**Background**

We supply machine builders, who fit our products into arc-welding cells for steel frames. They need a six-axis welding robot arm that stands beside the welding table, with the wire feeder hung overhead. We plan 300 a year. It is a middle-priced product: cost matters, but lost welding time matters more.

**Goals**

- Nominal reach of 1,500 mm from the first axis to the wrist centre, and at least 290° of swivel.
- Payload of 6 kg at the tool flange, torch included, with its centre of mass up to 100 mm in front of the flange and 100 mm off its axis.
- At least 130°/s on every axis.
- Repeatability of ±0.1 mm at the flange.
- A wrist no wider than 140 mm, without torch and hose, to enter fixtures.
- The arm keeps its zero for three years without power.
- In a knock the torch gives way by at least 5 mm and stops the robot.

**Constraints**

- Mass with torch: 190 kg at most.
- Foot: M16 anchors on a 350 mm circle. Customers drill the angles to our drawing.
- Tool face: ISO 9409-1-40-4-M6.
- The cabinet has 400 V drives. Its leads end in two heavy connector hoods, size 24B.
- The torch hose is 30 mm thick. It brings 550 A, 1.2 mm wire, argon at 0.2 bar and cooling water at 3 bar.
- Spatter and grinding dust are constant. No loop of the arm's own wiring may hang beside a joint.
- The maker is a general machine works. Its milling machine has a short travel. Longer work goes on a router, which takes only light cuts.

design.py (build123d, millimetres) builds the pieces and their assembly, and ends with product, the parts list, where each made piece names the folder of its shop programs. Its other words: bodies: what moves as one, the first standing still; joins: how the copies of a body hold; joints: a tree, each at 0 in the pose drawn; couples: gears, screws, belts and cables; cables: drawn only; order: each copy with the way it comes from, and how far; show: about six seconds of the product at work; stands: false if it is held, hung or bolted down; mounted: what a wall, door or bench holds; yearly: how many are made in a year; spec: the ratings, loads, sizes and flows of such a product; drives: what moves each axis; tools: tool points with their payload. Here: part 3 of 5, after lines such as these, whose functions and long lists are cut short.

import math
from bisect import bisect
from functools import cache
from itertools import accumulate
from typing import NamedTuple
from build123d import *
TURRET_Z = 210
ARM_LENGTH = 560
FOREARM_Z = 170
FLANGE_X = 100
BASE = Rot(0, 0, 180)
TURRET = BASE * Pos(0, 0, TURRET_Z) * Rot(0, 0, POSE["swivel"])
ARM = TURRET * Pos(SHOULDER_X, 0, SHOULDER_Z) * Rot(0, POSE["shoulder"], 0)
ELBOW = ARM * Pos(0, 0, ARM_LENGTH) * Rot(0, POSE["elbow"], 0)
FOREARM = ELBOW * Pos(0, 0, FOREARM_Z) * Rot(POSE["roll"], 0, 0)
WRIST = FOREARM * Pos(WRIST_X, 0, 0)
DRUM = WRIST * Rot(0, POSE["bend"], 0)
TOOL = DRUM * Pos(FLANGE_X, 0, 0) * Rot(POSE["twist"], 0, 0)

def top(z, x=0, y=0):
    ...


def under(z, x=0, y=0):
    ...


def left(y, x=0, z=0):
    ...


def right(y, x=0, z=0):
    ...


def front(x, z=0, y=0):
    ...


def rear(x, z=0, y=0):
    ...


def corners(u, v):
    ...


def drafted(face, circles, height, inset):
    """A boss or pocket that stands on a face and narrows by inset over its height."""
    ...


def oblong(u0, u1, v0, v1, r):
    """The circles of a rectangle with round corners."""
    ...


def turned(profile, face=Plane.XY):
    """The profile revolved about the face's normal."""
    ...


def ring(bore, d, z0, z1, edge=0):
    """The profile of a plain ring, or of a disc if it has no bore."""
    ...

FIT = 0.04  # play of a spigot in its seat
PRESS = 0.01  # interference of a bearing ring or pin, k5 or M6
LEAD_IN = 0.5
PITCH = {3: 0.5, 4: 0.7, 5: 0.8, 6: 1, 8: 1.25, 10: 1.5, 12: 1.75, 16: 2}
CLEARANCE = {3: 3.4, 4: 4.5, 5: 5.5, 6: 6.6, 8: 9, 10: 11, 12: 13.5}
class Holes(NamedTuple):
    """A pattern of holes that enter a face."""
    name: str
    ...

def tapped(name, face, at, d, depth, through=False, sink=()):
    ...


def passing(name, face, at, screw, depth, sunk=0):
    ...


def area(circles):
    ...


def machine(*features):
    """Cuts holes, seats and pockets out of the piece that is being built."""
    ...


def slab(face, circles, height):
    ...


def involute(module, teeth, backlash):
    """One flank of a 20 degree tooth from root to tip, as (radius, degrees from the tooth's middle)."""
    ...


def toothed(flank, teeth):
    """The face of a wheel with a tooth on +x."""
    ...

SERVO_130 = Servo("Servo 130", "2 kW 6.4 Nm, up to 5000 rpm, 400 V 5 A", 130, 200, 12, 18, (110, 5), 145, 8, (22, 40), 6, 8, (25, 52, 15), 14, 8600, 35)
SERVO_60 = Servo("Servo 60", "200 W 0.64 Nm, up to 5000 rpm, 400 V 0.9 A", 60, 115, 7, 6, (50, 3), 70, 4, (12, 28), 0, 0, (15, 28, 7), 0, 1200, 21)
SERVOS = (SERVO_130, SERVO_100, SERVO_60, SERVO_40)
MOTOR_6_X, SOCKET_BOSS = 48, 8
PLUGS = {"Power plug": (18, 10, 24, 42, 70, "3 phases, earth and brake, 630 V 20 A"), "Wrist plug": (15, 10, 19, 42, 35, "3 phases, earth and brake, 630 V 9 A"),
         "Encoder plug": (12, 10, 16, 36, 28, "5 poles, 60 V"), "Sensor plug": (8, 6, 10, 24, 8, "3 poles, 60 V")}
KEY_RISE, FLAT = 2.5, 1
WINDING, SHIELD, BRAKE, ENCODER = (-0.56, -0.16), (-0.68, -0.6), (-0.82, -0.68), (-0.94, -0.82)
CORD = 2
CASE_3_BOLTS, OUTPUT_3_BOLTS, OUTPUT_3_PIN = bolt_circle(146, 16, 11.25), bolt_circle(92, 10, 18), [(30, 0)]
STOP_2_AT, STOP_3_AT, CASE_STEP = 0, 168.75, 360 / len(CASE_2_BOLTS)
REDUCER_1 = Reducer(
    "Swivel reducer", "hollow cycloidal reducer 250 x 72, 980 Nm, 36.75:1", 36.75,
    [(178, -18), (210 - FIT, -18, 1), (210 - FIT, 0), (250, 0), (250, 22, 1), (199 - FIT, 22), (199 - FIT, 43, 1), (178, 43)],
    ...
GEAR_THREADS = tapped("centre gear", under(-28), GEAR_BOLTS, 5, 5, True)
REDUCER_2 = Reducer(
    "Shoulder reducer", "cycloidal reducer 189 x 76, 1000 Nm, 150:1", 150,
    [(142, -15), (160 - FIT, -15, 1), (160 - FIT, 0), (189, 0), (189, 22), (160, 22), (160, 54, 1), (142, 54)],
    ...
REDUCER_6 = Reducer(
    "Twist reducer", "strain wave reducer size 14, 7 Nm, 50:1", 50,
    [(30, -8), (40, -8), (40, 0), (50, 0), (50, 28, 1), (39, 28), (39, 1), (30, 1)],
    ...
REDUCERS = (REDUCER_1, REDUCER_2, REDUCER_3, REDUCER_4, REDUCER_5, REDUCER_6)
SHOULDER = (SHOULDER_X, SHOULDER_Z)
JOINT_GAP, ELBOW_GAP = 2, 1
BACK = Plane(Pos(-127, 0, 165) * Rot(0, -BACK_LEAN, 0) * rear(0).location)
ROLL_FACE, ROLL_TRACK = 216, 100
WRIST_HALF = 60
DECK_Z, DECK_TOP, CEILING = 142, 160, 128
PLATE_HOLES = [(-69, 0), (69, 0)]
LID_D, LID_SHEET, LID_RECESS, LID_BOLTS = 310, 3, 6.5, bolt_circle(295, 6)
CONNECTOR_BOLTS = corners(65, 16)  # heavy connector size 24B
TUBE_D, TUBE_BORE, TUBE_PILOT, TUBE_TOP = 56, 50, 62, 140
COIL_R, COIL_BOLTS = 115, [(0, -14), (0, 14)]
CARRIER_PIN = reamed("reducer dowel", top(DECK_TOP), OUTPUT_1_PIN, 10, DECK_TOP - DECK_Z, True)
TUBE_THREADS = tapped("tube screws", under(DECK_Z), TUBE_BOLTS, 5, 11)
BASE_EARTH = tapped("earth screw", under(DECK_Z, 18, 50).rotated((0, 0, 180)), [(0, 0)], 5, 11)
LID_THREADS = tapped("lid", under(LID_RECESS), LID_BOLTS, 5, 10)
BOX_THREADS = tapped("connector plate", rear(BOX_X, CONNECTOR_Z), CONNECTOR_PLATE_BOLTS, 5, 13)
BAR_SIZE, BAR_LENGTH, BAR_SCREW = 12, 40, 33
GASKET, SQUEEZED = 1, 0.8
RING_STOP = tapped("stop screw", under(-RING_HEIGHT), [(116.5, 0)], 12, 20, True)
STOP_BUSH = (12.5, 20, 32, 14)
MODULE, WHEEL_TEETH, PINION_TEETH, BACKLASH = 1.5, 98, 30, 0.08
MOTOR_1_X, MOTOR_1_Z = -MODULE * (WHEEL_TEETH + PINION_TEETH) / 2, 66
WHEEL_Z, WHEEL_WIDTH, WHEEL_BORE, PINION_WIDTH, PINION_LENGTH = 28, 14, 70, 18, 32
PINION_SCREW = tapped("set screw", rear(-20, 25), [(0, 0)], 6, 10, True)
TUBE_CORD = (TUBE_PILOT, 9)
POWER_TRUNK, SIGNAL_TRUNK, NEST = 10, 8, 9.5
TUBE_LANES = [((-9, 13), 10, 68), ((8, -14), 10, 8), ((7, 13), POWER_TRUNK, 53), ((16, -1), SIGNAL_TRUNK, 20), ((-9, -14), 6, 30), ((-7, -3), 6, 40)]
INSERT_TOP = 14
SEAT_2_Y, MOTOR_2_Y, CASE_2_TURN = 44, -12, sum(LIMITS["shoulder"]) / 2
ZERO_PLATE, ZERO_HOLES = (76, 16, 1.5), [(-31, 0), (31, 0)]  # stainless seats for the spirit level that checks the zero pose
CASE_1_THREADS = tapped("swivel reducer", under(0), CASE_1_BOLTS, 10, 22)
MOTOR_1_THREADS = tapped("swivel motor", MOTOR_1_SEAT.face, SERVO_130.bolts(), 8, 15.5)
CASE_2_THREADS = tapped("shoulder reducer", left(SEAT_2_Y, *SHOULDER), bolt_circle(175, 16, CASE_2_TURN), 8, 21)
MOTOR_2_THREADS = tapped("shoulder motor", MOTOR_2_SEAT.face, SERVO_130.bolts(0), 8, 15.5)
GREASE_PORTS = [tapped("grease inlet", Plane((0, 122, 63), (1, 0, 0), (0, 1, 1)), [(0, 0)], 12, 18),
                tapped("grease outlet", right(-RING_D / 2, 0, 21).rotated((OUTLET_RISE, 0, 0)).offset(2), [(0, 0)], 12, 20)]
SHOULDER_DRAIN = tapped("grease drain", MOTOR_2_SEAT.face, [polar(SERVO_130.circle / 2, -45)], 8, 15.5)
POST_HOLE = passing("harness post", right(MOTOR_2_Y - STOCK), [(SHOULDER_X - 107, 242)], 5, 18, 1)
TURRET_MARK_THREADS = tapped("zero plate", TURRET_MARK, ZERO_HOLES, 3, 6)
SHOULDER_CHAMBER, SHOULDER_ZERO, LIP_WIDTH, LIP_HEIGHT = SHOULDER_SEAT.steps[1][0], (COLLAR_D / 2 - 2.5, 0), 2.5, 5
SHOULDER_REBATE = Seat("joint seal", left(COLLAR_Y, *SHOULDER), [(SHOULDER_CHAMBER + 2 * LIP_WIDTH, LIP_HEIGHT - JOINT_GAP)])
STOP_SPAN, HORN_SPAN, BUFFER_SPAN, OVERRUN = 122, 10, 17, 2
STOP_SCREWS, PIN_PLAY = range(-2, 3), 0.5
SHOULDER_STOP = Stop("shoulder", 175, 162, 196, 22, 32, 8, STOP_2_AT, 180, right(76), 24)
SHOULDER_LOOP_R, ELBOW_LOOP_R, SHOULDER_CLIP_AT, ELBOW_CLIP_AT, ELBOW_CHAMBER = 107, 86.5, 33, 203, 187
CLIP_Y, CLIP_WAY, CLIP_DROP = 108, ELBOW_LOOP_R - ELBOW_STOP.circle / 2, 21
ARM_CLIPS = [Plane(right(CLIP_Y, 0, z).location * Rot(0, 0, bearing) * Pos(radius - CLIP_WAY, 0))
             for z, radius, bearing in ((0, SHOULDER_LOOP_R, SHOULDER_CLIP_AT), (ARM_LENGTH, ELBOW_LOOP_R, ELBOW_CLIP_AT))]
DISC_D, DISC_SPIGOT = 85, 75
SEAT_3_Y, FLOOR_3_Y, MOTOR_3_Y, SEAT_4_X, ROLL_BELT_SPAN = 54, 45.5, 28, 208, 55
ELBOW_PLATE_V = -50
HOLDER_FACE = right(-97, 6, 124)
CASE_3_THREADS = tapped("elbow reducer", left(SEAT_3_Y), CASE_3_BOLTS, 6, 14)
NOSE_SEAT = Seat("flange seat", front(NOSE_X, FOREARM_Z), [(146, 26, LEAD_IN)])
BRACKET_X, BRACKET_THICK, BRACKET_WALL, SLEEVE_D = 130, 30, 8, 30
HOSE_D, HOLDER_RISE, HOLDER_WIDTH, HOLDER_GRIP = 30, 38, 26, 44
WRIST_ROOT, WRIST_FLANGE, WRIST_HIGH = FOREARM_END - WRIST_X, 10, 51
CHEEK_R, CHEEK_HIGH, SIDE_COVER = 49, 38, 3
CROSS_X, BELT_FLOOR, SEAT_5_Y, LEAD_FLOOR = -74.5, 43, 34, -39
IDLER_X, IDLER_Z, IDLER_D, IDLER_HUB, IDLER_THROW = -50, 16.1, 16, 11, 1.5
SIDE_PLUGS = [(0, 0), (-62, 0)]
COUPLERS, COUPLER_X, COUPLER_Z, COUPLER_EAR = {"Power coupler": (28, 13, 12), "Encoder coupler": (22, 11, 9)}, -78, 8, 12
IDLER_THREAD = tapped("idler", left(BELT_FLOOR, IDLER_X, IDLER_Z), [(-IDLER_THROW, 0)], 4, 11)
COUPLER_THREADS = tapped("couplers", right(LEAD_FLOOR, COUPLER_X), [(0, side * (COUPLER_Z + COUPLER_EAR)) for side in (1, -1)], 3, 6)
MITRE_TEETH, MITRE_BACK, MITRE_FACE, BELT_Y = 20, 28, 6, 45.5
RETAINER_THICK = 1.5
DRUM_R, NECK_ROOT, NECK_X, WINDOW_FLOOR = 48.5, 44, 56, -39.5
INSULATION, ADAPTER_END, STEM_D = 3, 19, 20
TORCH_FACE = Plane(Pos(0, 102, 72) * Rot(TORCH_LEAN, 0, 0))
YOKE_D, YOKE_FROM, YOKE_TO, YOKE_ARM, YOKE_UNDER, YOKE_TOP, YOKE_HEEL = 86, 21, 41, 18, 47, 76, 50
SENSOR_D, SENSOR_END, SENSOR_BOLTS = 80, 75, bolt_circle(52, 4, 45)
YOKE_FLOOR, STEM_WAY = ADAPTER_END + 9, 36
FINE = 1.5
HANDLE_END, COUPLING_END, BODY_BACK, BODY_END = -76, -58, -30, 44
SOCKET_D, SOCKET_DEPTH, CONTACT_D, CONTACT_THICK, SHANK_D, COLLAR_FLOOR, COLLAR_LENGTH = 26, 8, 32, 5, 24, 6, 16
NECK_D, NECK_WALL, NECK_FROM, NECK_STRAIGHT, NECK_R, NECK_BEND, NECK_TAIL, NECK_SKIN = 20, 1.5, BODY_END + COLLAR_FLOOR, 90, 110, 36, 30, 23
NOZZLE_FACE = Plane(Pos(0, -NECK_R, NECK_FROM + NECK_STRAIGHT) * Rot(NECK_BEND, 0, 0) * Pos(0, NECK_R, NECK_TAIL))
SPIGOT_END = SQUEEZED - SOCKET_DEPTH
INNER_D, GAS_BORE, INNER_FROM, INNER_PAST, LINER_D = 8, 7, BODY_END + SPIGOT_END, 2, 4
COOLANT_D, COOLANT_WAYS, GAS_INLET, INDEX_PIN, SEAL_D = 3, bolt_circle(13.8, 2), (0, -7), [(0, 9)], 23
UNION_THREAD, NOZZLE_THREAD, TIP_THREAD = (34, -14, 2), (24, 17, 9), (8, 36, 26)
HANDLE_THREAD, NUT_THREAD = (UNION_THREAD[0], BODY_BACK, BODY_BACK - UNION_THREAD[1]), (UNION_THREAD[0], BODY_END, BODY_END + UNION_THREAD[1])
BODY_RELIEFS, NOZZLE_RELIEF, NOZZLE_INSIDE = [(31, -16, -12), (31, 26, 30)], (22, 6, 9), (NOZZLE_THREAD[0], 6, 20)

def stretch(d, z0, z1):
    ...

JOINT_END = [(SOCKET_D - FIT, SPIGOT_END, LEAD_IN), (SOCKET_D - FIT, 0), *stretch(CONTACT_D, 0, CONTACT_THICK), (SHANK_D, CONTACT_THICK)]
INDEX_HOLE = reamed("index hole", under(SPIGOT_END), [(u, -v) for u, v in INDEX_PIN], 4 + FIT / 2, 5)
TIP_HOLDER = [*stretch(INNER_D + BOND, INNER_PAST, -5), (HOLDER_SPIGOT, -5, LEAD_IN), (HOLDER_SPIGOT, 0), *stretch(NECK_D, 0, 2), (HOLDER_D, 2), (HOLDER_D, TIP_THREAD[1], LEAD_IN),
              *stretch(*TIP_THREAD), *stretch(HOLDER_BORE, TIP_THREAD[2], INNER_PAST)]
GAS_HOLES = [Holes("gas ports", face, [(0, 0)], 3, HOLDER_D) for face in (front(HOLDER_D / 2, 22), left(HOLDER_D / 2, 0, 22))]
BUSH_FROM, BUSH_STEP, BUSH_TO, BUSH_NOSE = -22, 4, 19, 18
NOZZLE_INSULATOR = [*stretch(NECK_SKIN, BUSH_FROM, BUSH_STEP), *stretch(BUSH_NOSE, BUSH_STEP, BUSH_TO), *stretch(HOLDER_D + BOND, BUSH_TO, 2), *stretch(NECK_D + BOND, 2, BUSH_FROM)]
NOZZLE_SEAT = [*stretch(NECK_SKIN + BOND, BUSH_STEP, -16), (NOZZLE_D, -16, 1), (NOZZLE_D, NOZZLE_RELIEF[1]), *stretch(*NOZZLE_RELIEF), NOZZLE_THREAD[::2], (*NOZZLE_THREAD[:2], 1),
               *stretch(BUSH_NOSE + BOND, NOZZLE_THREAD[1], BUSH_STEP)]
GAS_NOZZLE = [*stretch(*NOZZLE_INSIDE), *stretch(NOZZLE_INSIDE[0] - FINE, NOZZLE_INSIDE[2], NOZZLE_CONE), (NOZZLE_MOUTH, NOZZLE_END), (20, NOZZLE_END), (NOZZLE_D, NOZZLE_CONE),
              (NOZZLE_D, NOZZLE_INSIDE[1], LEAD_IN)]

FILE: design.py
def neck_tube(d, bore, start, past, aside=0):
    """A tube along the neck's line, from z = start to so far past the neck's end."""
    with BuildPart() as tube:
        with BuildLine(Plane.YZ):
            straight = Line((0, start), (0, NECK_FROM + NECK_STRAIGHT))
            bend = JernArc(straight @ 1, straight % 1, NECK_R, NECK_BEND)
            Line(bend @ 1, bend @ 1 + (bend % 1) * (NECK_TAIL + past))
        with BuildSketch(top(start, aside)):
            Circle(d / 2)
            Circle(bore / 2, mode=Mode.SUBTRACT)
        sweep()
    return tube.part


def make_torch_neck():
    return neck_tube(NECK_D, NECK_D - 2 * NECK_WALL, NECK_FROM, 0)


def make_inner_tube():
    return neck_tube(INNER_D, GAS_BORE, INNER_FROM, INNER_PAST)


def make_neck_sleeve():
    return neck_tube(NECK_SKIN, NECK_D, BODY_END + COLLAR_LENGTH + 1, BUSH_FROM)


def make_wire_liner():
    return neck_tube(LINER_D - FIT, 2, COUPLING_END, TIP_THREAD[2] + 1.5)


def make_coolant_tube():
    return neck_tube(COOLANT_D + 0.1, 2, INNER_FROM, -8, COOLANT_WAYS[0][0])


def make_hose_coupling():
    """The hose's crimped end: its flange carries the current; gas and coolant have drillings of their own."""
    tail = BODY_BACK - COUPLING_END
    with BuildPart() as coupling:
        add(turned([*JOINT_END, (SHANK_D, tail), *stretch(LINER_D, tail, 4), *stretch(GAS_BORE, 4, SPIGOT_END)]))
        machine(INDEX_HOLE, Holes("coolant ways", top(tail), COOLANT_WAYS, COOLANT_D, tail - SPIGOT_END))
        machine(Holes("gas way", top(tail), [GAS_INLET], 5, tail + 2, through=False), Holes("gas way", left(0), [(0, 0)], 4, -GAS_INLET[1]))
    return coupling.part


def make_tip_holder():
    with BuildPart() as holder:
        add(turned(TIP_HOLDER))
        machine(*GAS_HOLES)
    return holder.part


def make_nozzle_seat():
    with BuildPart() as seat:
        add(turned(NOZZLE_SEAT))
    return seat.part


def make_nozzle_insulator():
    with BuildPart() as insulator:
        add(turned(NOZZLE_INSULATOR))
    return insulator.part


def make_gas_nozzle():
    with BuildPart() as nozzle:
        add(turned(GAS_NOZZLE))
    return nozzle.part


# ---------------------------------------------------------------- harness plate and encoder board
HARNESS_SHEET, SPACER = 3, 8
BOARD_SIZE, BOARD_AT, BOARD_BOLTS = (80, 52, 1.6), (-15, 24), corners(35.5, 21.5)
BOARD_INLET, BOARD_CELL, BOARD_OUTLETS = (14, -19), (-20, -8), [(-21, 19), (-7, 10), (7, 19), (21, 10)]
TERMINAL_AT, TERMINAL_SIZE, TERMINAL_BOLTS = (42, 24), (24, 40, 20), [(0, -24), (0, 24)]
SPACER_THREADS = tapped("board spacers", top(HARNESS_SHEET, *BOARD_AT), BOARD_BOLTS, 3, HARNESS_SHEET, True)
TERMINAL_THREADS = tapped("terminal block", top(HARNESS_SHEET, *TERMINAL_AT), TERMINAL_BOLTS, 3, HARNESS_SHEET, True)
# The cell sits on the elbow plate's outer side, right under the rear cover and away from the 400 V terminals.
CELL_D, CELL_LENGTH, CELL_RISE, CELL_BOLTS = 26.2, 50, 15.5, [(-34, 0), (34, 0)]  # IEC size C
CELL_THREADS = tapped("cell holder", under(0, BOARD_AT[0], 12), CELL_BOLTS, 3, HARNESS_SHEET, True)


def harness_plate_blank():
    with BuildSketch() as blank:
        add(area(oblong(-76, 76, -8, 56, 5)))
        with Locations(PLATE_HOLES):
            Circle(CLEARANCE[5] / 2, mode=Mode.SUBTRACT)
    return blank.face()


def make_harness_plate():
    with BuildPart() as plate:
        extrude(harness_plate_blank(), HARNESS_SHEET)
        machine(SPACER_THREADS, TERMINAL_THREADS, CELL_THREADS)
    return plate.part


def make_encoder_board():
    with BuildPart() as board:
        with BuildSketch():
            Rectangle(*BOARD_SIZE[:2])
            with Locations(BOARD_BOLTS):
                Circle(1.6, mode=Mode.SUBTRACT)
        extrude(amount=BOARD_SIZE[2])
    return board.part


# ---------------------------------------------------------------- standard parts
HEAD = {3: 5.5, 4: 7, 5: 8.5, 6: 10, 8: 13, 10: 16, 12: 18}
HEX_KEY = {3: 2.5, 4: 3, 5: 4, 6: 5, 8: 6, 10: 8, 12: 10}


def socketed(profile, key, depth):
    """A turned part with a hexagon socket in its top."""
    with BuildPart() as part:
        add(turned(profile))
        with BuildSketch(top(max(p[1] for p in profile))):
            RegularPolygon(key / 2, 6, major_radius=False)
        extrude(amount=-depth, mode=Mode.SUBTRACT)
    return part.part


def make_screw(d, length):
    return socketed([(0, -length), (d, -length, 0.1 * d), (d, 0), (HEAD[d], 0), (HEAD[d], d, 0.1 * d), (0, d)], HEX_KEY[d], 0.55 * d)


def make_button_screw(d, length):
    return socketed([(0, -length), (d, -length, 0.1 * d), (d, 0), (1.9 * d, 0), (1.9 * d, 0.1 * d), (1.5 * d, 0.35 * d), (0.8 * d, 0.55 * d), (0, 0.55 * d)], 0.6 * d, 0.35 * d)


def make_countersunk_screw(d, length):
    return socketed([(0, -length), (d, -length, 0.1 * d), (d, -0.62 * d), (2.24 * d, 0), (0, 0)], 0.65 * d, 0.45 * d)


def make_set_screw(d, length):
    return socketed([(0, -length), (d, -length, 0.12 * d), (d, 0), (0, 0)], d / 2, 0.4 * length)


def make_blanking_plug():
    return socketed([(0, -8), (12, -8, 1), (12, 0), (19, 0), (19, 3, 1), (0, 3)], 6, 3)


def make_cover_plug(reach):
    return socketed([(0, -reach), (8.5, -reach, 0.4), (8.5, 0), (12, 0), (12, 1.2, LEAD_IN), (0, 1.2)], 3, 1)


def make_dowel(d, length):
    return turned(ring(0, d, 0, length, 0.1 * d))


def make_diamond_pin(d, length):
    """Its free half bears on two lands only, so it clocks a piece that a pilot or a round dowel locates"""
    shank, neck = d + 2 * PRESS, length / 2 - 1
    with BuildPart() as pin:
        add(turned([(0, 0), (shank, 0, 0.1 * d), (shank, neck), (d - FIT, neck), (d - FIT, length, 0.1 * d), (0, length)]))
        with BuildSketch(top(neck)):
            Circle(d)
            Polygon((0.4 * d, 0), (0, 0.8 * d), (-0.4 * d, 0), (0, -0.8 * d), align=None, mode=Mode.SUBTRACT)
        extrude(amount=length, mode=Mode.SUBTRACT)
    return pin.part


def make_bearing_ring(bore, d, width, outer):
    """The inner ring of a sealed ball bearing, or its outer ring with balls and seals as one solid"""
    parting = bore + 0.32 * (d - bore) + FIT * outer
    raceway = [(parting, width, 0.3), (parting, 0.7 * width), (parting - 0.1 * (d - bore), width / 2), (parting, 0.3 * width), (parting, 0, 0.3)]
    return turned([*((d if outer else bore, z, 0.3) for z in (0, width)), *raceway])


def make_shaft_seal(shaft, d, width):
    lip = [(shaft + 4, width - 1), (shaft, width - 2), (shaft, width - 3.5), (shaft + 2, 1.5), (shaft + 2, 0)]
    case = max(d - 3, shaft + 6)
    return turned([(d, 0, LEAD_IN), (d, width), (case, width), (case, 1.5), (shaft + 5, 1.5), *lip])


LIP_FREE = LIP_HEIGHT + 0.6  # a joint seal's height before the arm bends its lip back


def make_joint_seal(bore):
    """Its lip runs on the arm's collar and shuts the cable chamber."""
    rim = bore + 2 * LIP_WIDTH + 0.6
    return turned([(bore, 0), (rim, 0, LEAD_IN), (rim, 2.2), (bore + 2, 2.2), (bore + 4.6, LIP_HEIGHT), (bore + 3.6, LIP_FREE), (bore + 2.6, LIP_FREE), (bore, 2.6)])


WEAR_WALL, WEAR_LENGTH, WEAR_PRESS = 0.3, 13, 0.1  # the hard track for the roll seal on the forearm's spigot


def make_wear_sleeve():
    bore = ROLL_TRACK - WEAR_PRESS
    track = bore + 2 * WEAR_WALL
    return turned([(bore, 0), (track, 0), (track, WEAR_LENGTH, 0.2), (bore, WEAR_LENGTH)])


def make_grease_nipple():
    with BuildPart() as nipple:
        add(turned([(0, -10), (12, -10, 1), (12, 1), (5, 1), (5, 10), (6.5, 11.5), (4.5, 14), (0, 14)]))
        with BuildSketch(top(1)):
            RegularPolygon(6.5, 6, major_radius=False)
        extrude(amount=5)
    return nipple.part


def make_disc_gasket():
    return turned(ring(DISC_SPIGOT - 0.3, 110.5, -8, 1, LEAD_IN))


def make_o_ring(seat):
    """An O-ring for a seat of that diameter, with its cord unsqueezed."""
    with BuildPart() as seal:
        Torus(seat / 2 - 0.4 * CORD, CORD / 2)
    return seal.part


def make_hose_grip():
    return turned([(HOSE_D - 1, -2), (36, -2, LEAD_IN), (36, 0), (33, 0), (33, 14), (HOSE_D - 1, 14)])


def make_stop_bush():
    return turned(ring(*STOP_BUSH[:2], 0, STOP_BUSH[3]))


def make_stop_cushion():
    return turned(ring(*STOP_BUSH[1:3], 1, STOP_BUSH[3]))


def make_cable_insert():
    """It guards the tube's edge and keeps spatter out; the cables turn freely in it."""
    with BuildPart() as insert:
        add(turned([(0, 0), (45, 0), (47, -8), (57, -8), (57, -5), (TUBE_BORE + 1.5, -5), (TUBE_BORE + 1.5, INSERT_TOP, 1.5), (0, INSERT_TOP)]))
        add([turned(ring(0, d + 1, -1, INSERT_TOP), top(0, *lane)) for lane, d, _ in TUBE_LANES], mode=Mode.SUBTRACT)
    return insert.part


WASHER_THICK = 2


def make_hard_washer():
    """It spreads the load of the upper arm's screws, whose bare heads would crush the cast aluminium."""
    return turned(ring(10.5, 20, 0, WASHER_THICK))


LUG_SHEET, LUG_MOUTH, LOCK_WASHER = 0.8, (17, 0, 2.8), 0.6


def make_toothed_washer():
    with BuildPart() as washer:
        with BuildSketch():
            Circle(5)
            Circle(2.65, mode=Mode.SUBTRACT)
            with PolarLocations(5, 8):
                Rectangle(2.4, 1.4, mode=Mode.SUBTRACT)
        extrude(amount=LOCK_WASHER)
    return washer.part


def make_earth_lug():
    with BuildPart() as lug:
        extrude(area([(0, 0, 5), (12, 0, 2)]), LUG_SHEET)
        add(turned(ring(0, 5, 8, LUG_MOUTH[0]), front(0, LUG_MOUTH[2])))
        Hole(2.65)
    return lug.part


def make_plug(name):
    thread, reach, d, length, *_ = PLUGS[name]
    return turned([(0, -reach), (thread, -reach, LEAD_IN), (thread, 0), (d, 0), (d, length * 0.4), (d * 0.85, length * 0.45), (d * 0.85, length * 0.8), (d * 0.7, length), (0, length)])


def make_board_spacer():
    with BuildPart() as spacer:
        with BuildSketch():
            RegularPolygon(2.75, 6, major_radius=False)
        extrude(amount=SPACER)
        add(turned(ring(0, 3, -HARNESS_SHEET, 0)))
        add(turned(ring(0, 3, 2, SPACER)), mode=Mode.SUBTRACT)
    return spacer.part


def make_insulating_bush():
    return turned([(6.2, -10), (8, -10), (8, 0), (12, 0), (12, 1.5), (6.2, 1.5)])


def make_grommet(lead):
    return turned([(lead, -8), (12.8, -8, LEAD_IN), (12.8, 0), (18, 0), (18, 4, 1), (lead, 4)])


def make_terminal_block():
    with BuildPart() as block:
        Box(*TERMINAL_SIZE, align=(Align.CENTER, Align.CENTER, Align.MIN))
        add(slab(top(0), [(u, v, 4.5) for u, v in TERMINAL_BOLTS], 3))
        machine(passing("ears", top(3), TERMINAL_BOLTS, 3, 3))
    return block.part


def make_heavy_connector():
    """Bulkhead housing with its gasket, insert, two locking levers and hood with its gland as one solid"""
    with BuildPart() as connector:
        add(slab(top(0), oblong(-70, 70, -22, 22, 4), 5))
        add(slab(top(-14), oblong(-54, 54, -16, 16, 3), 14))
        add(slab(top(5), oblong(-59, 59, -20, 20, 6), 22))
        add(drafted(top(27), oblong(-60, 60, -21.5, 21.5, 8), 46, 3))
        add(turned([(0, 73), (34, 73), (34, 80), (28, 80), (28, 83), (32, 83), (32, 95, 3), (0, 95)]))
        add([slab(top(14, x), oblong(-9, 9, -25, 25, 2), 22) for x in (-42, 42)])
        machine(passing("flange", top(5), CONNECTOR_BOLTS, 4, 5))
    return connector.part


CLAMP_NUT = tapped("foot", under(0), [(0, 0)], 5, 12)
COIL_NUTS = tapped("foot", under(0), COIL_BOLTS, 5, 8, True)


def make_harness_clamp():
    with BuildPart() as clamp:
        add(slab(top(0), [(u, v, 5) for u, v in COIL_BOLTS], COIL_NUTS.depth))
        add(slab(top(0), oblong(-7, 7, -9, 9, 2), 77))
        add([turned(ring(0, d, -10, 10), front(0, z)) for _, d, z in TUBE_LANES], mode=Mode.SUBTRACT)
        machine(COIL_NUTS)
    return clamp.part


CLIP_SHEET, CLIP_SCREW = 1.5, 13


def make_harness_clip():
    """A lined steel clip that holds both trunks beside a reducer's flange or in a groove of the arm."""
    half = POWER_TRUNK / 2 + 0.8
    with BuildPart() as clip:
        extrude(area([(0, 0, 5.5), (CLIP_WAY - 4, 0, 4)]), CLIP_SHEET)
        add(slab(top(CLIP_SHEET), oblong(CLIP_WAY - half, CLIP_WAY + half, -4, 4, 1), -CLIP_SHEET - CLIP_DROP - half))
        add([turned(ring(0, d, -5, 5), left(0, CLIP_WAY, z - CLIP_DROP)) for d, z in ((POWER_TRUNK, 0), (SIGNAL_TRUNK, NEST))], mode=Mode.SUBTRACT)
        Hole(CLEARANCE[6] / 2)
    return clip.part


def make_harness_post():
    with BuildPart() as post:
        add(turned(ring(0, 12, 0, 40)))
        add(slab(top(38), oblong(-8, 8, -7, 7, 2), 26))
        add([turned(ring(0, d, -8, 8), left(0, 0, 47 + z)) for d, z in ((POWER_TRUNK, 0), (SIGNAL_TRUNK, NEST))], mode=Mode.SUBTRACT)
        machine(CLAMP_NUT)
    return post.part


def make_coupler(name):
    """Plug and socket, latched together, as one solid"""
    length, width, height = COUPLERS[name]
    with BuildPart() as coupler:
        add(slab(top(0), oblong(-length / 2, 4, -width / 2, width / 2, 1), height))
        add(slab(top(1), oblong(0, length / 2, 1 - width / 2, width / 2 - 1, 1), height - 2))
        add(slab(top(height - 1), oblong(-2, length / 2 - 2, -2, 2, 0.5), 3))
        add(slab(top(0), [(0, 0, 3.5), (0, COUPLER_EAR, 3.5)], RETAINER_THICK))
        machine(passing("ear", top(RETAINER_THICK), [(0, COUPLER_EAR)], 3, RETAINER_THICK))
    return coupler.part


def make_cell_holder():
    """The contacts and the jaws that spring over the cell are one solid with the tray"""
    with BuildPart() as holder:
        add(slab(top(0), oblong(-29, 29, -14.5, 14.5, 2), CELL_RISE + 3))
        add(slab(top(0), [(u, v, 4) for u, v in CELL_BOLTS], 3))
        add(turned(ring(0, CELL_D, -CELL_LENGTH / 2, CELL_LENGTH / 2), front(0, CELL_RISE)), mode=Mode.SUBTRACT)
        add([slab(top(8, x), oblong(-7, 7, -16, 16, 1), CELL_D) for x in (-16, 16)], mode=Mode.SUBTRACT)
        machine(passing("ears", top(3), CELL_BOLTS, 3, 3))
    return holder.part


def make_backup_cell():
    end = CELL_LENGTH / 2
    return turned([(0, -end), (CELL_D, -end, LEAD_IN), (CELL_D, end - 1.5, LEAD_IN), (7, end - 1.5), (7, end), (0, end)])


SENSOR_THREADS = tapped("bracket", under(YOKE_TO), SENSOR_BOLTS, 5, 11)
SENSOR_NECK, SENSOR_SOCKET = 26, Plane(Rot(0, 0, 35) * front(SENSOR_D / 2 + 2, YOKE_TO + 20).location)


def make_collision_sensor():
    """The case, which gives way on its sprung stem in a crash, the stem and the reference pin as one solid"""
    with BuildPart() as sensor:
        add(turned([(0, 7), (STEM_D - FIT, 7, LEAD_IN), (STEM_D - FIT, ADAPTER_END), *stretch(SENSOR_NECK, ADAPTER_END, YOKE_TO - 3), (STEM_WAY - FIT, YOKE_TO - 3, LEAD_IN),
                    (STEM_WAY - FIT, YOKE_TO), (SENSOR_D, YOKE_TO, 1), (SENSOR_D, SENSOR_END, 2), *stretch(SENSOR_D - 10, SENSOR_END, SENSOR_END - 1), (0, SENSOR_END - 1)]))
        add(turned(ring(SENSOR_D - 1.6, SENSOR_D + 1, YOKE_TO + 12.5, YOKE_TO + 13.5)), mode=Mode.SUBTRACT)
        add(turned([(0, 0), (8, 0), (8, 8), (3, 10), (3, 20), (0, 22)], right(2 - SENSOR_D / 2, 0, YOKE_TO + 8)))
        add(turned(ring(0, 12, -4, 0), SENSOR_SOCKET))
        add(turned(ring(0, PLUGS["Sensor plug"][0], -PLUGS["Sensor plug"][1] - 0.5, 0), SENSOR_SOCKET), mode=Mode.SUBTRACT)
        with Locations((STEM_D / 2, 0, 12), (-STEM_D / 2, 0, 12)):
            Box(2 * FLAT, STEM_D, 7, mode=Mode.SUBTRACT)
        machine(SENSOR_THREADS)
    return sensor.part


def make_sensor_boot():
    """A thin rubber cup on the stem; its rim lies in the yoke's hollow and folds away in a crash."""
    foot, bore = ADAPTER_END, SENSOR_NECK - 0.6
    return turned([(bore, foot), (56, foot), (56, foot + 3), (68, YOKE_FLOOR), (66, YOKE_FLOOR), (54.4, foot + 3.2), (54.4, foot + 0.8), *stretch(bore + 3, foot + 0.8, foot + 4), (bore, foot + 4)])


def make_contact_tip():
    return turned([(1.3, -8), (TIP_THREAD[0], -8, LEAD_IN), (TIP_THREAD[0], 0), (10, 0), (10, 12), (6, 22), (1.3, 22)])


class Pulley(NamedTuple):
    """A toothed pulley whose belt runs on z = 0 to BELT_LAND. Its set screw stands on +x."""
    pitch: int
    teeth: int
    bore: int
    hub: tuple
    flanged: bool

    @property
    def radius(self):
        return self.pitch * self.teeth / math.tau - 0.12 * self.pitch

    @property
    def screw(self):
        if self.hub:
            return tapped("set screw", front(self.hub[0] / 2, -4), [(0, 0)], 4, (self.hub[0] - self.bore) / 2 + 1, True)
        return tapped("set screw", front(self.radius, BELT_LAND / 2), [(0, 0)], 4, self.radius - self.bore / 2 + 1, True)


BELT_WIDTH, BELT_LAND = 9, 9.5
ROLL_PINION, ROLL_WHEEL, BEND_PULLEY = Pulley(5, 20, 12, (26, 7), False), Pulley(5, 40, 45, (58, 7), True), Pulley(3, 28, 8, (), True)
CROSS_PULLEY = BEND_PULLEY._replace(flanged=False)


def make_pulley(pulley):
    with BuildPart() as wheel:
        with BuildSketch():
            Circle(pulley.radius)
            with PolarLocations(pulley.radius - 0.12 * pulley.pitch, pulley.teeth):
                Circle(0.3 * pulley.pitch, mode=Mode.SUBTRACT)
        extrude(amount=BELT_LAND)
        if pulley.hub:
            add(turned(ring(0, pulley.hub[0], -pulley.hub[1], 0)))
        if pulley.flanged:
            add([turned(ring(0, 2 * pulley.radius + 4, z, z + 1)) for z in (-1, BELT_LAND)])
        Hole(pulley.bore / 2)
        machine(pulley.screw)
    return wheel.part


def make_idler_hub():
    with BuildPart() as hub:
        add(turned([(0, 0), *stretch(11, 0, 2.4), *stretch(9, 2.4, 8.5), *stretch(11, 8.5, IDLER_HUB), (0, IDLER_HUB)]))
        machine(passing("screw", top(IDLER_HUB), IDLER_THREAD.at, 4, IDLER_HUB))
    return hub.part


def make_idler_roller():
    foot = BELT_Y - BELT_FLOOR
    return turned([*stretch(IDLER_D, foot, foot + BELT_LAND), *stretch(13, foot + BELT_LAND, 8.3), *stretch(9 + FIT, 8.3, foot)])


def make_belt(wheel, pinion, span, *idlers):
    """The belt's back round a wheel at the origin and a pinion on +x; its teeth are left out"""
    back = 0.24 * wheel.pitch
    circles = [(0, 0, wheel.radius + 0.02), (span, 0, pinion.radius + 0.02), *((*at, -IDLER_D / 2 - back - 0.02) for at in idlers)]
    with BuildPart() as belt:
        with BuildSketch(top((BELT_LAND - BELT_WIDTH) / 2)):
            add(area([(u, v, r + back) for u, v, r in circles]))
            add(area(circles), mode=Mode.SUBTRACT)
        extrude(amount=BELT_WIDTH)
    return belt.part


MITRE_SCREW = tapped("set screw", front(12, MITRE_BACK - 4), [(0, 0)], 4, 7, True)

def make_mitre_gear():
    """A 1:1 bevel gear with its cone's apex at the origin."""
    pitch, lean = MODULE * MITRE_TEETH / 2, math.sqrt(0.5)
    rises = [((r - pitch / lean) * lean, angle / lean) for r, angle in involute(MODULE, MITRE_TEETH / lean, 0.12)]
    heel = toothed([(pitch * (pitch + rise) / (pitch - rise), angle) for rise, angle in rises], MITRE_TEETH).outer_wire()
    toe = pitch - MITRE_FACE * lean
    with BuildPart() as gear:
        add(Solid.make_loft([top(z) * heel.transform_geometry(Matrix([[z / pitch, 0, 0, 0], [0, z / pitch, 0, 0], [0, 0, 1, 0]])) for z in (toe - 0.5, pitch + 2)], ruled=True))
        add(turned([(0, 0), (2 * pitch + 2, 0), (2 * pitch + 2, pitch - 1), (24, pitch + 3), (0, pitch + 3)]), mode=Mode.INTERSECT)
        add(turned(ring(0, 24, pitch + 1, MITRE_BACK)))
        Hole(SERVO_60.shaft[0] / 2)
        machine(MITRE_SCREW)
    return gear.part


# ---------------------------------------------------------------- list of pieces
ORANGE, GREY, SILVER, BLACK = "#f2581c paint", "#4d525a paint", "#aeb3bc paint", "#1b1b1e paint"
PIECES, PLACES, JOINS = {}, {}, []
BODIES = {"base": []}


def made(name, material, finish, *threads):
    PIECES[name] = {"folder": name.lower().replace(" ", "_"), "material": material, "finish": finish, **({"threads": list(threads)} if threads else {})}


def bought(name, sold_as, material, finish, grams, *threads):
    PIECES[name] = {"bought": sold_as, "material": material, "finish": finish, "grams": grams, **({"threads": list(threads)} if threads else {})}


def thread(male, pitch, d, z0, z1, place=Pos()):
    return {"male": male, "d": d, "pitch": pitch, "from": list((place * Pos(0, 0, z0)).position), "to": list((place * Pos(0, 0, z1)).position)}


def threads_of(*patterns):
    return [thread(False, PITCH[holes.d], holes.d, 0, -holes.depth, at) for holes in patterns if holes.kind == "tap" for at in holes.places()]


made("Base", "ductile iron", GREY)
for casting in ("Turret", "Upper arm", "Elbow housing", "Forearm"):
    made(casting, "aluminium A356", ORANGE)
for bright in ("Elbow ring", "Elbow disc", "Motor bracket", "Trunnion", "Sensor adapter", "Torch bracket", "Torch clamp"):
    made(bright, "aluminium 6061-T6", "aluminium")
for grey in ("Wrist housing", "Wrist cover", "Wrist drum"):
    made(grey, "aluminium 6061-T6", SILVER)
made("Base lid", "aluminium 5052-H32", "aluminium")
made("Board bar", "aluminium 6061-T6", "aluminium")
made("Connector plate", "aluminium 5052-H32", GREY)
made("Connector gasket", "rubber NBR", "black rubber")
made("Cover gasket", "rubber NBR", "black rubber")
made("Harness plate", "aluminium 5052-H32", "aluminium")
made("Encoder board", "FR4", "green plastic")
made("Swivel ring", "steel C45", "steel")
made("Centre gear", "alloy steel 42CrMo4", "steel")
made("Pinion", "alloy steel 42CrMo4", "steel")
made("Cable tube", "steel C45", "steel")
made("Shoulder stop", "steel C45", "blackened steel")
made("Elbow stop", "steel C45", "blackened steel")
made("Zero plate", "stainless steel 304", "stainless steel")
made("Shoulder cap", "aluminium 6061-T6", "#23263a paint")
made("Rear cover", "PC-ABS V0", "#383c46 plastic")
made("Forearm flange", "aluminium 6061-T6", "#383c46 paint")
made("Cable sleeve", "acetal (POM)", "white plastic")
made("Hose holder", "aluminium 6061-T6", BLACK)
made("Cross shaft", "alloy steel 42CrMo4", "steel")
made("Bearing retainer", "stainless steel 304", "stainless steel")
made("Tool flange", "steel C45", "steel")
made("Insulating disc", "phenolic laminate", "#2b211c plastic")
made("Torch body", "brass C360", "brass", thread(True, FINE, *HANDLE_THREAD), thread(True, FINE, *NUT_THREAD))
made("Torch handle", "acetal (POM)", "#454b57 plastic")
made("Torch nut", "acetal (POM)", "#f2581c plastic")
made("Neck collar", "brass C360", "brass")
made("Coupling seal", "rubber EPDM", "black rubber")
made("Torch neck", "copper", "copper")
made("Tip holder", "copper", "copper")
made("Nozzle seat", "brass C360", "chrome", thread(True, FINE, *NOZZLE_THREAD))
made("Gas nozzle", "copper", "chrome", thread(False, FINE, *NOZZLE_INSIDE))
made("Inner tube", "copper", "copper")
made("Union nut", "brass C360", "brass", thread(False, FINE, *UNION_THREAD))
made("Torch sleeve", "phenolic laminate", "#2b211c plastic")
made("Holder cap", "aluminium 6061-T6", BLACK)
made("Wrist gasket", "rubber NBR", "#8a8d91 rubber")
made("Gear spacer", "steel C45", "steel")
made("Shoulder buffer", "TPU", "#d8b020 plastic")
made("Elbow buffer", "TPU", "#d8b020 plastic")

for servo in SERVOS:
    sold_as = f"AC servo motor {servo.size} square, {servo.rating}, with {'shaft seal, ' * bool(servo.seal)}24 V brake and absolute encoder, which reads its thermal protector"
    sockets = [thread(False, 1, PLUGS[plug][0], 0, -PLUGS[plug][1] - 0.5, mouth.location) for mouth, plug in servo.sockets()]
    bought(f"{servo.name} case", sold_as, "aluminium", BLACK, round(0.36 * servo.grams), *sockets)
    bought(f"{servo.name} stator", sold_as, "steel", "copper", round(0.27 * servo.grams))
    bought(f"{servo.name} rotor", sold_as, "steel", "steel", round(0.21 * servo.grams), *threads_of(*servo.shaft_end()))
    bought(f"{servo.name} brake", sold_as, "steel", "blackened steel", round(0.11 * servo.grams))
    bought(f"{servo.name} encoder", sold_as, "PC", "green plastic", round(0.02 * servo.grams))
    bought(f"{servo.name} bearing", sold_as, "steel", "steel", round(0.015 * servo.grams))
    if servo.seal:
        bought(f"{servo.name} seal", sold_as, "rubber NBR", "black rubber", 1)
for unit in REDUCERS:
    bought(f"{unit.name} case", unit.rating, "steel", SILVER if unit is REDUCER_6 else "blackened steel", unit.grams[0], *threads_of(*unit.case_holes))
    bought(f"{unit.name} output", unit.rating, "steel", "steel", unit.grams[1], *threads_of(*unit.output_holes))
    bought(f"{unit.name} input", unit.rating, "steel", "steel", unit.grams[2], *(threads_of(GEAR_THREADS) if unit is REDUCER_1 else ()))
    bought(f"{unit.name} bearing", unit.rating, "steel", "chrome", unit.grams[3])

# Bore, outside, width, grams.
BEARINGS = {"61814": (70, 90, 10, 140), "61811": (55, 72, 9, 83), "6202": (15, 35, 11, 45), "6000": (10, 26, 8, 19)}
for code, (*_, grams) in BEARINGS.items():
    for part, share in (("inner", 0.3), ("outer", 0.7)):
        bought(f"Bearing {code} {part}", f"BEARING {code}" if len(code) == 4 else f"thin ball bearing {code}-2RS C3", "steel", "steel", round(share * grams))
for name, (d, reach, *_, grams, contacts) in PLUGS.items():
    bought(name, f"keyed circular plug M{d}x1, {contacts}", "brass", "black plastic", grams, thread(True, 1, d, 0, -reach))
bought("Power coupler", "latching in-line connector, 3 mm pitch, 6 poles, 600 V 5 A", "PA6 V0", "black plastic", 6)
bought("Encoder coupler", "latching in-line connector, 2 mm pitch, 5 poles, 100 V", "PA6 V0", "white plastic", 3)
bought("Backup cell", "lithium thionyl chloride primary cell ER26500, size C, 3.6 V 8.5 Ah", "steel", "#d8d8d2 plastic", 52)
bought("Cell holder", "snap-in holder for one C cell, with contacts and lead", "PA6", "black plastic", 12)
for name, pulley, grams in (("Roll motor pulley", ROLL_PINION, 25), ("Roll pulley", ROLL_WHEEL, 65), ("Bend pulley", BEND_PULLEY, 15), ("Cross pulley", CROSS_PULLEY, 11)):
    bought(name, f"timing pulley HTD {pulley.pitch}M, {pulley.teeth} teeth, bore {pulley.bore}", "aluminium", "aluminium", grams, *threads_of(pulley.screw))
bought("Roll belt", "timing belt HTD 265-5M-9", "rubber CR", "black rubber", 9)
bought("Bend belt", "timing belt HTD 234-3M-9", "rubber CR", "black rubber", 6)
bought("Mitre gear", "hardened bevel gear, module 1.5, 20 teeth", "steel", "steel", 50, *threads_of(MITRE_SCREW))
for part in ("hub", "roller"):
    bought(f"Idler {part}", "belt tension roller 16 with sealed bearing and eccentric hub", "steel", "steel", 7)
bought("Stop bush", "steel bush with polyurethane jacket 12.5 x 32 x 14", "steel", "steel", 21)
bought("Stop cushion", "steel bush with polyurethane jacket 12.5 x 32 x 14", "TPU", "#d8b020 plastic", 8)
bought("Blanking plug", "screw plug M12 with collar", "PA6", "black plastic", 2, thread(True, PITCH[12], 12, 0, -8))
bought("Cover plug", "push-in plug for an 8 hole, black", "TPE", "black plastic", 0.3)
bought("Centre plug", "push-in plug for an 8 hole, grey", "TPE", "#aeb3bc plastic", 0.3)
bought("Disc gasket", "rubber sealing ring 75 x 110 x 9", "rubber NBR", "#23263a rubber", 55)
bought("Grease nipple", "cone grease nipple M12 with ball valve", "steel", "zinc steel", 14, thread(True, PITCH[12], 12, 0, -10))
for bore in (SHOULDER_CHAMBER, ELBOW_CHAMBER):
    bought(f"Joint seal {bore}", f"axial lip seal {bore} x {bore + 2 * LIP_WIDTH:g} x {LIP_FREE}", "rubber NBR", "black rubber", bore // 25)
bought("Wear sleeve", f"hard stainless shaft sleeve for lip seals, {ROLL_TRACK} x {WEAR_LENGTH}, plunge ground", "stainless steel", "stainless steel", 10)
bought("Board spacer", "hexagon spacer M3x8, male and female", "brass", "brass", 1.5, thread(True, 0.5, 3, 0, -HARNESS_SHEET), thread(False, 0.5, 3, SPACER, 2))
bought("Insulating bush", "flanged insulating bush M6 x 10", "PPS-GF40", "#b89a62 plastic", 0.6)
bought("Insulating pin", "ceramic dowel pin 6 x 18", "ceramic", "white plastic", 3)
bought("Key pin", "ceramic dowel pin 4 x 12", "ceramic", "white plastic", 1)
for lead in (8, 6):
    bought(f"Grommet {lead}", f"cable grommet {lead} in 12", "rubber NBR", "black rubber", 2)
bought("Cable insert", "split grommet for six cables in a 50 bore", "rubber NBR", "black rubber", 35)
bought("Earth lug", "ring cable lug M5 for a 2.5 mm2 earth wire, DIN 46234", "copper", "zinc steel", 1.5)
bought("Toothed washer", "toothed lock washer DIN 6797 A 5.3", "steel", "zinc steel", 0.2)
bought("Hard washer", "hardened flat washer ISO 7089 M10, 300 HV", "steel", "zinc steel", 3.6)
bought("Harness clip", "rubber-lined steel cable clamp for 8 and 10 with M6 eye", "steel", "zinc steel", 9)
bought("Terminal block", "plug-in distribution block, 24 poles, 500 V 16 A", "PA6 V0", "#8a8d91 plastic", 35)
bought("Heavy connector", "heavy connector size 24B with hood, 46 poles and earth, 500 V 16 A", "aluminium", "#a9aba6 paint", 520)
bought("Signal connector", "heavy connector size 24B with hood, 108 poles and earth, 250 V 10 A", "aluminium", "#a9aba6 paint", 520)  # the power hood doesn't fit its insert
bought("Harness clamp", "hinged stacking clamp for six cables, with two M5 feet", "PA6", "black plastic", 18, *threads_of(COIL_NUTS))
bought("Harness post", "hinged cable clamp for 8 and 10 on a 40 stand-off with M5 foot", "PA6", "black plastic", 11, *threads_of(CLAMP_NUT))
bought("Hose grip", "strain relief grommet for a 30 hose", "rubber NBR", "black rubber", 7)
bought("Collision sensor", "torch collision sensor 80, 8 mm and 10 degrees of travel, 24 V break contact", "aluminium", "aluminium", 480,
       *threads_of(SENSOR_THREADS), thread(False, 1, PLUGS["Sensor plug"][0], 0, -PLUGS["Sensor plug"][1] - 0.5, SENSOR_SOCKET.location))
bought("Sensor boot", "dust boot 26 x 68 for a collision sensor", "silicone", "black rubber", 5)
bought("Nozzle insulator", "alumina insulating bush for a liquid-cooled torch neck 20", "ceramic", "#d8d8d2 plastic", 18)
bought("Hose coupling", "crimped end fitting of a liquid-cooled torch hose, 550 A", "brass", "brass", 130)
for name, sold_as, material, finish, grams in (("Wire liner", "coiled spring wire liner 4 x 2", "spring steel", "steel", 18), ("Coolant tube", "PTFE hose 3.1 x 2", "PTFE", "#3a6fc4 plastic", 2),
                                               ("Neck sleeve", "silicone insulating sleeve 20 x 1.5", "silicone", "#454b57 rubber", 18)):
    bought(name, sold_as, material, finish, grams)
    PIECES[name]["flexible"] = True
bought("Contact tip", "contact tip M8 x 30 for 1.2 wire", "copper", "copper", 16, thread(True, PITCH[8], 8, 0, -8))


# ---------------------------------------------------------------- places and order of assembly
def at(frame, face):
    return frame * face.location


def heading(frame, way=(0, 0, 1)):
    return [round(v, 6) for v in (frame * Pos(*way)).position - frame.position]


def fit(piece, body, *places, join=None):
    """Places copies of a piece on a body and gives their names. join: the copy that holds them, and how."""
    names = []
    for place in places:
        PLACES.setdefault(piece, []).append(place)
        names.append(f"{piece}-{len(PLACES[piece])}")
    BODIES.setdefault(body, []).extend(names)
    JOINS.extend([name, *join] for name in names if join)
    return names


def put(copies, frame=None, travel=0):
    """A step of the order. The copies come in along the frame's z: from above, or from below if travel is negative."""
    return {"put": copies, **({"from": heading(frame, (0, 0, math.copysign(1, travel))), "travel": abs(travel)} if travel else {})}


def mount(piece, body, place, travel=0, join=None):
    return put(fit(piece, body, place, join=join), place, travel)


def group(name, frame, travel, *steps):
    return [{"group": name, "steps": list(steps)}, put([f"@{name}"], frame, travel)]


STANDARDS = {"Screw": "ISO4762", "Button screw": "ISO7380", "Countersunk screw": "ISO10642", "Set screw": "ISO4026"}
BRIGHT = ("Button screw", "Countersunk screw")


def screws(body, frame, holes, grip, length, kind="Screw"):
    """Screws in a pattern of tapped holes, their heads grip above its face."""
    piece, places = f"{kind} M{holes.d}x{length}", [frame * place for place in holes.places(grip)]
    PIECES[piece] = {"bought": f"{STANDARDS[kind]} M{holes.d}x{length}", **({"finish": "stainless steel"} if kind in BRIGHT else {})}
    return put(fit(piece, body, *places), places[0], length + max(2 - grip, 2))


def dowels(body, frame, holes, sunk, length, holder):
    piece, places = f"Dowel {holes.d}x{length}", [frame * place for place in holes.places(-sunk)]
    PIECES[piece] = {"bought": f"ISO2338 {holes.d}x{length}"}
    return put(fit(piece, body, *places, join=(holder, "press")), places[0], sunk + 3)


def diamond_pin(body, frame, hole, sunk, length, holder):
    """Its lands stand across the line from the middle of the hole's face."""
    piece, (u, v) = f"Diamond pin {hole.d}x{length}", hole.at[0]
    bought(piece, f"hardened and ground diamond dowel pin {hole.d} x {length}, shank p6", "steel", "steel", round(hole.d ** 2 * length / 190, 1))
    return mount(piece, body, frame * hole.places(-sunk)[0] * Rot(0, 0, math.degrees(math.atan2(v, u))), sunk + 3, (holder, "press"))


def case_screws(stop, body, unit, case, frame, threads, lengths, *taken):
    """A reducer's case screws, the longer of them through the joint's stop, which comes with its buffers."""
    name, pins, flange = stop.joint.capitalize(), unit.case_holes[1], unit.case_holes[0].depth
    place = case * Pos(0, 0, flange) * Rot(0, 0, stop.middle)
    through = [(int(stop.middle // CASE_STEP) + k) % len(threads.at) for k in STOP_SCREWS]
    buffers = fit(f"{name} buffer", body, *(place * Rot(0, 0, side * (STOP_SPAN + BUFFER_SPAN) / 2) for side in (1, -1)), join=(f"{name} stop-1", "glue"))
    return [screws(body, frame, threads.without(*through, *taken), flange, lengths[0]), dowels(body, case, pins, pins.depth, 2 * pins.depth, f"{unit.name} case-1"),
            *group(f"{stop.joint} stop", place, 60, mount(f"{name} stop", body, place), put(buffers, place, 30)),
            screws(body, frame, threads.only(*through), flange + stop.back, lengths[1])]


def output_dowel(unit, body, place):
    pin = unit.output_holes[1]
    return dowels(body, place, pin, pin.depth, 2 * pin.depth, f"{unit.name} output-1")


def torch_socket(pin):
    return [dowels("tool", TORCH, pin, pin.depth, 2 * pin.depth, "Torch body-1"), mount("Coupling seal", "tool", at(TORCH, pin.face), 12)]


def earth_lug(body, frame, hole):
    return [mount("Earth lug", body, at(frame, hole.face), 60), mount("Toothed washer", body, at(frame, hole.face.offset(LUG_SHEET)), 60),
            screws(body, frame, hole, LUG_SHEET + LOCK_WASHER, 10)]


def laid(piece, body, place, how, join=None):
    return {"put": fit(piece, body, place, join=join), "in_place": how}


def shaft_seal(shaft, d, width, body, place, travel, holder):
    piece = f"Shaft seal {shaft}x{d}x{width}"
    bought(piece, f"radial shaft seal {shaft} x {d} x {width}", "rubber NBR", "black rubber", d // 4)
    return mount(piece, body, place, travel, (holder, "press"))


def o_ring(seat, z, body, frame, join=None):
    piece = f"O-ring {seat}"
    bought(piece, f"O-ring {seat - 2 * CORD} x {CORD}", "rubber NBR", "black rubber", round(seat / 80, 1))
    return laid(piece, body, frame * Pos(0, 0, z), "opened", join)


def face_ring(unit, body, place):
    return o_ring(unit.face_cord, -0.4 * CORD, body, at(place, unit.output_holes[0].face))


def motor(servo, body, rotor, place, travel=0):
    copies = [copy for part in ("case", "stator", "brake", "encoder") for copy in fit(f"{servo.name} {part}", body, place)]
    copies += fit(f"{servo.name} seal", body, place) if servo.seal else []
    copies += fit(f"{servo.name} bearing", body, place * Pos(0, 0, -3 - servo.bearing[2]), place * Pos(0, 0, servo.length * SHIELD[0]))
    return put(copies + fit(f"{servo.name} rotor", rotor, place), place, travel)


def plugs(servo, body, place):
    return [mount(plug, body, at(place, mouth), PLUGS[plug][1] + 2) for mouth, plug in servo.sockets()]


def reducer(unit, case, output, drive, travel=0):
    """A reducer's parts: case, output and drive are each a body and a place."""
    copies = fit(f"{unit.name} case", *case) + fit(f"{unit.name} output", *output) + fit(f"{unit.name} input", *drive)
    return put(copies + fit(f"{unit.name} bearing", case[0], *(case[1] * Pos(0, 0, z) for _, z, _ in unit.races)), case[1], travel)


def bearing(code, place, travel, housing, shaft):
    """A ball bearing: housing and shaft are each a body and the copy on which that ring is tight, or None where it slides."""
    rings = [fit(f"Bearing {code} {part}", body, place, join=seat and (seat, "press"))[0] for part, (body, seat) in (("outer", housing), ("inner", shaft))]
    return put(rings, place, travel)


def harness_plate(body, place):
    spacers = [place * spot for spot in SPACER_THREADS.places()]
    return [mount("Harness plate", body, place), put(fit("Board spacer", body, *spacers), place, 8),
            mount("Encoder board", body, place * BOARD, 10), screws(body, place, SPACER_THREADS, SPACER + BOARD_SIZE[2], 6)]


def zero_plate(body, frame, holes):
    return [mount("Zero plate", body, at(frame, holes.face), 10), screws(body, frame, holes, ZERO_PLATE[2], 6, "Button screw")]


def bend_pulley(piece, body, place):
    return [mount(piece, body, place, 15), screws(body, place, BEND_PULLEY.screw, -1 - FLAT, 8, "Set screw")]


def sideways(step, frame):
    """Screws that are laid in from the side of the frame's y on which they stand, and then driven home."""
    def side(copy):
        piece, number = copy.rsplit("-", 1)
        return math.copysign(40, (frame.inverse() * PLACES[piece][int(number) - 1]).position.Y)

    return [{"put": [copy], "path": [[step["travel"] * v for v in step["from"]], heading(frame, (0, side(copy), 0))]} for copy in step["put"]]


def wrist_cover(holes, nose, number):
    place = at(WRIST, holes.face.offset(SQUEEZED))
    return [mount("Wrist gasket", "forearm", at(WRIST, holes.face), 10), mount("Wrist cover", "forearm", place, 10),
            *(screws("forearm", WRIST, threads, WRIST_HALF - abs(threads.face.origin.Y), length, "Countersunk screw") for threads, length in ((holes, 10), (nose, 30))),
            mount("Centre plug", "forearm", place * Pos(0, 0, SIDE_COVER - 1), 6, (f"Wrist cover-{number}", "press")),
            mount("Cover plug", "forearm", place * Pos(*SIDE_PLUGS[1], SIDE_COVER), 6, (f"Wrist cover-{number}", "press"))]


BOARD = Pos(*BOARD_AT, HARNESS_SHEET + SPACER)
ELBOW_PLATE = at(ELBOW, BACK) * Pos(0, ELBOW_PLATE_V, HARNESS_SHEET) * Rot(0, 180, 0)
TUBE, CONNECTORS = BASE * Pos(0, 0, DECK_Z), at(BASE, BOX_THREADS.face.offset(SQUEEZED))
BARS, BASE_PLATE = [CONNECTORS * Pos(*spot) for spot in PLATE_HOLES], at(CONNECTORS, Plane((0, BAR_SIZE / 2 + HARNESS_SHEET, -BAR_SCREW), (-1, 0, 0), (0, -1, 0)))
STOP_1 = TURRET * RING_STOP.places()[0]
CASE_1, OUTPUT_1, WHEEL = at(TURRET, under(0)), at(BASE, under(TURRET_Z)), TURRET * Pos(0, 0, WHEEL_Z)
MOTOR_1 = at(TURRET, under(MOTOR_1_Z, MOTOR_1_X)) * Rot(0, 0, -90)
PINION_AT = TURRET * Pos(MOTOR_1_X, 0, MOTOR_1_Z - SERVO_130.shaft[1]) * Rot(0, 0, 90)
CASE_2, OUTPUT_2 = at(TURRET, left(SEAT_2_Y, *SHOULDER)) * Rot(0, 0, CASE_2_TURN), at(ARM, left(SEAT_2_Y))
MOTOR_2 = at(TURRET, left(MOTOR_2_Y, *SHOULDER)) * Rot(0, 0, 45)
CASE_3, OUTPUT_3, MOTOR_3 = at(ELBOW, left(SEAT_3_Y)), at(ARM, left(SEAT_3_Y, 0, ARM_LENGTH)), at(ELBOW, left(MOTOR_3_Y)) * Rot(0, 0, 180)
NOSE, BRACKET = at(ELBOW, NOSE_SEAT.face), at(ELBOW, front(BRACKET_X, FOREARM_Z))
CASE_4, OUTPUT_4, MOTOR_4 = at(ELBOW, front(SEAT_4_X, FOREARM_Z)), at(FOREARM, front(SEAT_4_X)), BRACKET * Pos(0, -ROLL_BELT_SPAN, 0)
ROLL_BELT, BEND_BELT = Pos(0, 0, 17), Pos(0, 0, BELT_Y)
IDLER = at(WRIST, IDLER_THREAD.face)
AXIS_5, CROSS = at(WRIST, left(0)), at(WRIST, left(0, CROSS_X)) * Rot(0, 0, 180 / MITRE_TEETH)
CASE_5, OUTPUT_5, MOTOR_5 = at(WRIST, right(SEAT_5_Y)), at(DRUM, right(SEAT_5_Y)), at(WRIST, front(WRIST_ROOT)) * Rot(0, 0, 180)
MOTOR_MITRE = at(WRIST, rear(CROSS_X))
CASE_6, OUTPUT_6, MOTOR_6 = at(DRUM, front(NECK_X)), at(TOOL, front(NECK_X - FLANGE_X)), at(DRUM, front(MOTOR_6_X)) * Rot(0, 0, 90)
MOUNT = at(TOOL, front(0))
TORCH = at(MOUNT, TORCH_FACE)
NOZZLE, COUPLING, COLLAR = at(TORCH, NOZZLE_FACE), at(TORCH, under(BODY_BACK)), at(TORCH, top(BODY_END))
HOLDER = at(ELBOW, Plane(HOLDER_FACE.origin, (0, 0, 1), (1, 0, 0)))
POST = TURRET * POST_HOLE.places(-POST_HOLE.depth)[0] * Rot(180, 0, 0)
LID, COIL_CLAMP = at(BASE, LID_THREADS.face), BASE * Pos(0, -COIL_R, LID_RECESS)
COUPLER_PLACES = [at(WRIST, COUPLER_THREADS.face) * Rot(0, 0, turn) * Pos(0, COUPLER_Z) for turn in (0, 180)]
CELL_HOLDER = at(ELBOW_PLATE, CELL_THREADS.face)
CLIP_ANGLE = math.degrees(math.atan2(*CASE_3_BOLTS[CLIP_SCREW][::-1]))
CLIP = ELBOW * CASE_3_THREADS.places(18)[CLIP_SCREW] * Rot(0, 0, CLIP_ANGLE)

# Every screw but the two earth screws and six with a nylon patch is set in medium thread locker, which also seals the plugs and the holes that go through a wall.
ORDER = [
    # Axis 1: the turret is built upside down and lowered over the cable tube.
    mount("Base", "base", BASE),
    diamond_pin("base", BASE, CARRIER_PIN, 16, 30, "Base-1"),
    *group("tube", TUBE, -145, mount("Cable tube", "base", TUBE), o_ring(*TUBE_CORD, "base", TUBE)),
    screws("base", BASE, TUBE_THREADS, 5, 14), *earth_lug("base", BASE, BASE_EARTH),
    *group(
        "turret", TURRET, 140,
        mount("Turret", "turret", TURRET),
        bearing("61814", TURRET * Pos(0, 0, WHEEL_Z + 18), -60, ("turret", "Turret-1"), ("centre gear", "Swivel reducer input-1")),
        *group(
            "swivel reducer", CASE_1, 70,
            reducer(REDUCER_1, ("turret", CASE_1), ("base", OUTPUT_1), ("centre gear", CASE_1)), o_ring(*REDUCER_1.cord, "turret", CASE_1), face_ring(REDUCER_1, "base", OUTPUT_1),
            mount("Centre gear", "centre gear", WHEEL, 35), screws("centre gear", CASE_1, GEAR_THREADS, 7, 12)),
        mount("Swivel ring", "turret", TURRET, -55), screws("turret", TURRET, CASE_1_THREADS, 31, 50),
        put(fit("Stop bush", "turret", STOP_1) + fit("Stop cushion", "turret", STOP_1), STOP_1, 10), screws("turret", TURRET, RING_STOP, STOP_BUSH[3], 30)),
    screws("base", OUTPUT_1, REDUCER_1.output_holes[0], DECK_TOP - DECK_Z, 40),
    shaft_seal(TUBE_D, 72, 7, "turret", at(TURRET, under(MOTOR_1_Z)), -20, "Turret-1"),
    {"put": fit("Harness post", "turret", POST), "path": [heading(TURRET, way) for way in ((-90, 0, 0), (0, 0, 230))]},
    screws("turret", POST, CLAMP_NUT, POST_HOLE.depth - 1, 25),
    *group(
        "swivel motor", MOTOR_1, -300,
        motor(SERVO_130, "turret", "swivel rotor", MOTOR_1), o_ring(110, 2.5, "turret", MOTOR_1), *plugs(SERVO_130, "turret", MOTOR_1),
        mount("Pinion", "swivel rotor", PINION_AT, -40), screws("swivel rotor", PINION_AT, PINION_SCREW, -1, 8, "Set screw")),
    screws("turret", TURRET, MOTOR_1_THREADS, SERVO_130.flange, 25),
    mount("Grease nipple", "turret", TURRET * GREASE_PORTS[0].places()[0], 14), screws("turret", TURRET, GREASE_PORTS[1], -5, 12, "Set screw"),

    # Axis 2: reducer and motor come from opposite sides of the turret's web.
    shaft_seal(40, 55, 8, "turret", at(TURRET, left(2, *SHOULDER)), 90, "Turret-1"),
    *group(
        "shoulder reducer", CASE_2, 100,
        reducer(REDUCER_2, ("turret", CASE_2), ("upper arm", OUTPUT_2), ("shoulder rotor", MOTOR_2 * Pos(0, 0, SEAT_2_Y - MOTOR_2_Y))),
        o_ring(*REDUCER_2.cord, "turret", CASE_2), face_ring(REDUCER_2, "upper arm", OUTPUT_2)),
    *case_screws(SHOULDER_STOP, "turret", REDUCER_2, CASE_2, TURRET, CASE_2_THREADS, (40, 60)),
    mount(f"Joint seal {SHOULDER_CHAMBER}", "turret", at(TURRET, SHOULDER_REBATE.face.offset(JOINT_GAP - LIP_HEIGHT)), 30, ("Turret-1", "press")),
    screws("turret", TURRET, SHOULDER_DRAIN, -1, 10, "Set screw"),
    *group(
        "shoulder motor", MOTOR_2, -190,
        motor(SERVO_130, "turret", "shoulder rotor", MOTOR_2), o_ring(110, 2.5, "turret", MOTOR_2), *plugs(SERVO_130, "turret", MOTOR_2)),
    screws("turret", TURRET, MOTOR_2_THREADS, SERVO_130.flange, 25), screws("shoulder rotor", MOTOR_2, *SERVO_130.shaft_end(), 24, 40),
    *zero_plate("turret", TURRET, TURRET_MARK_THREADS),
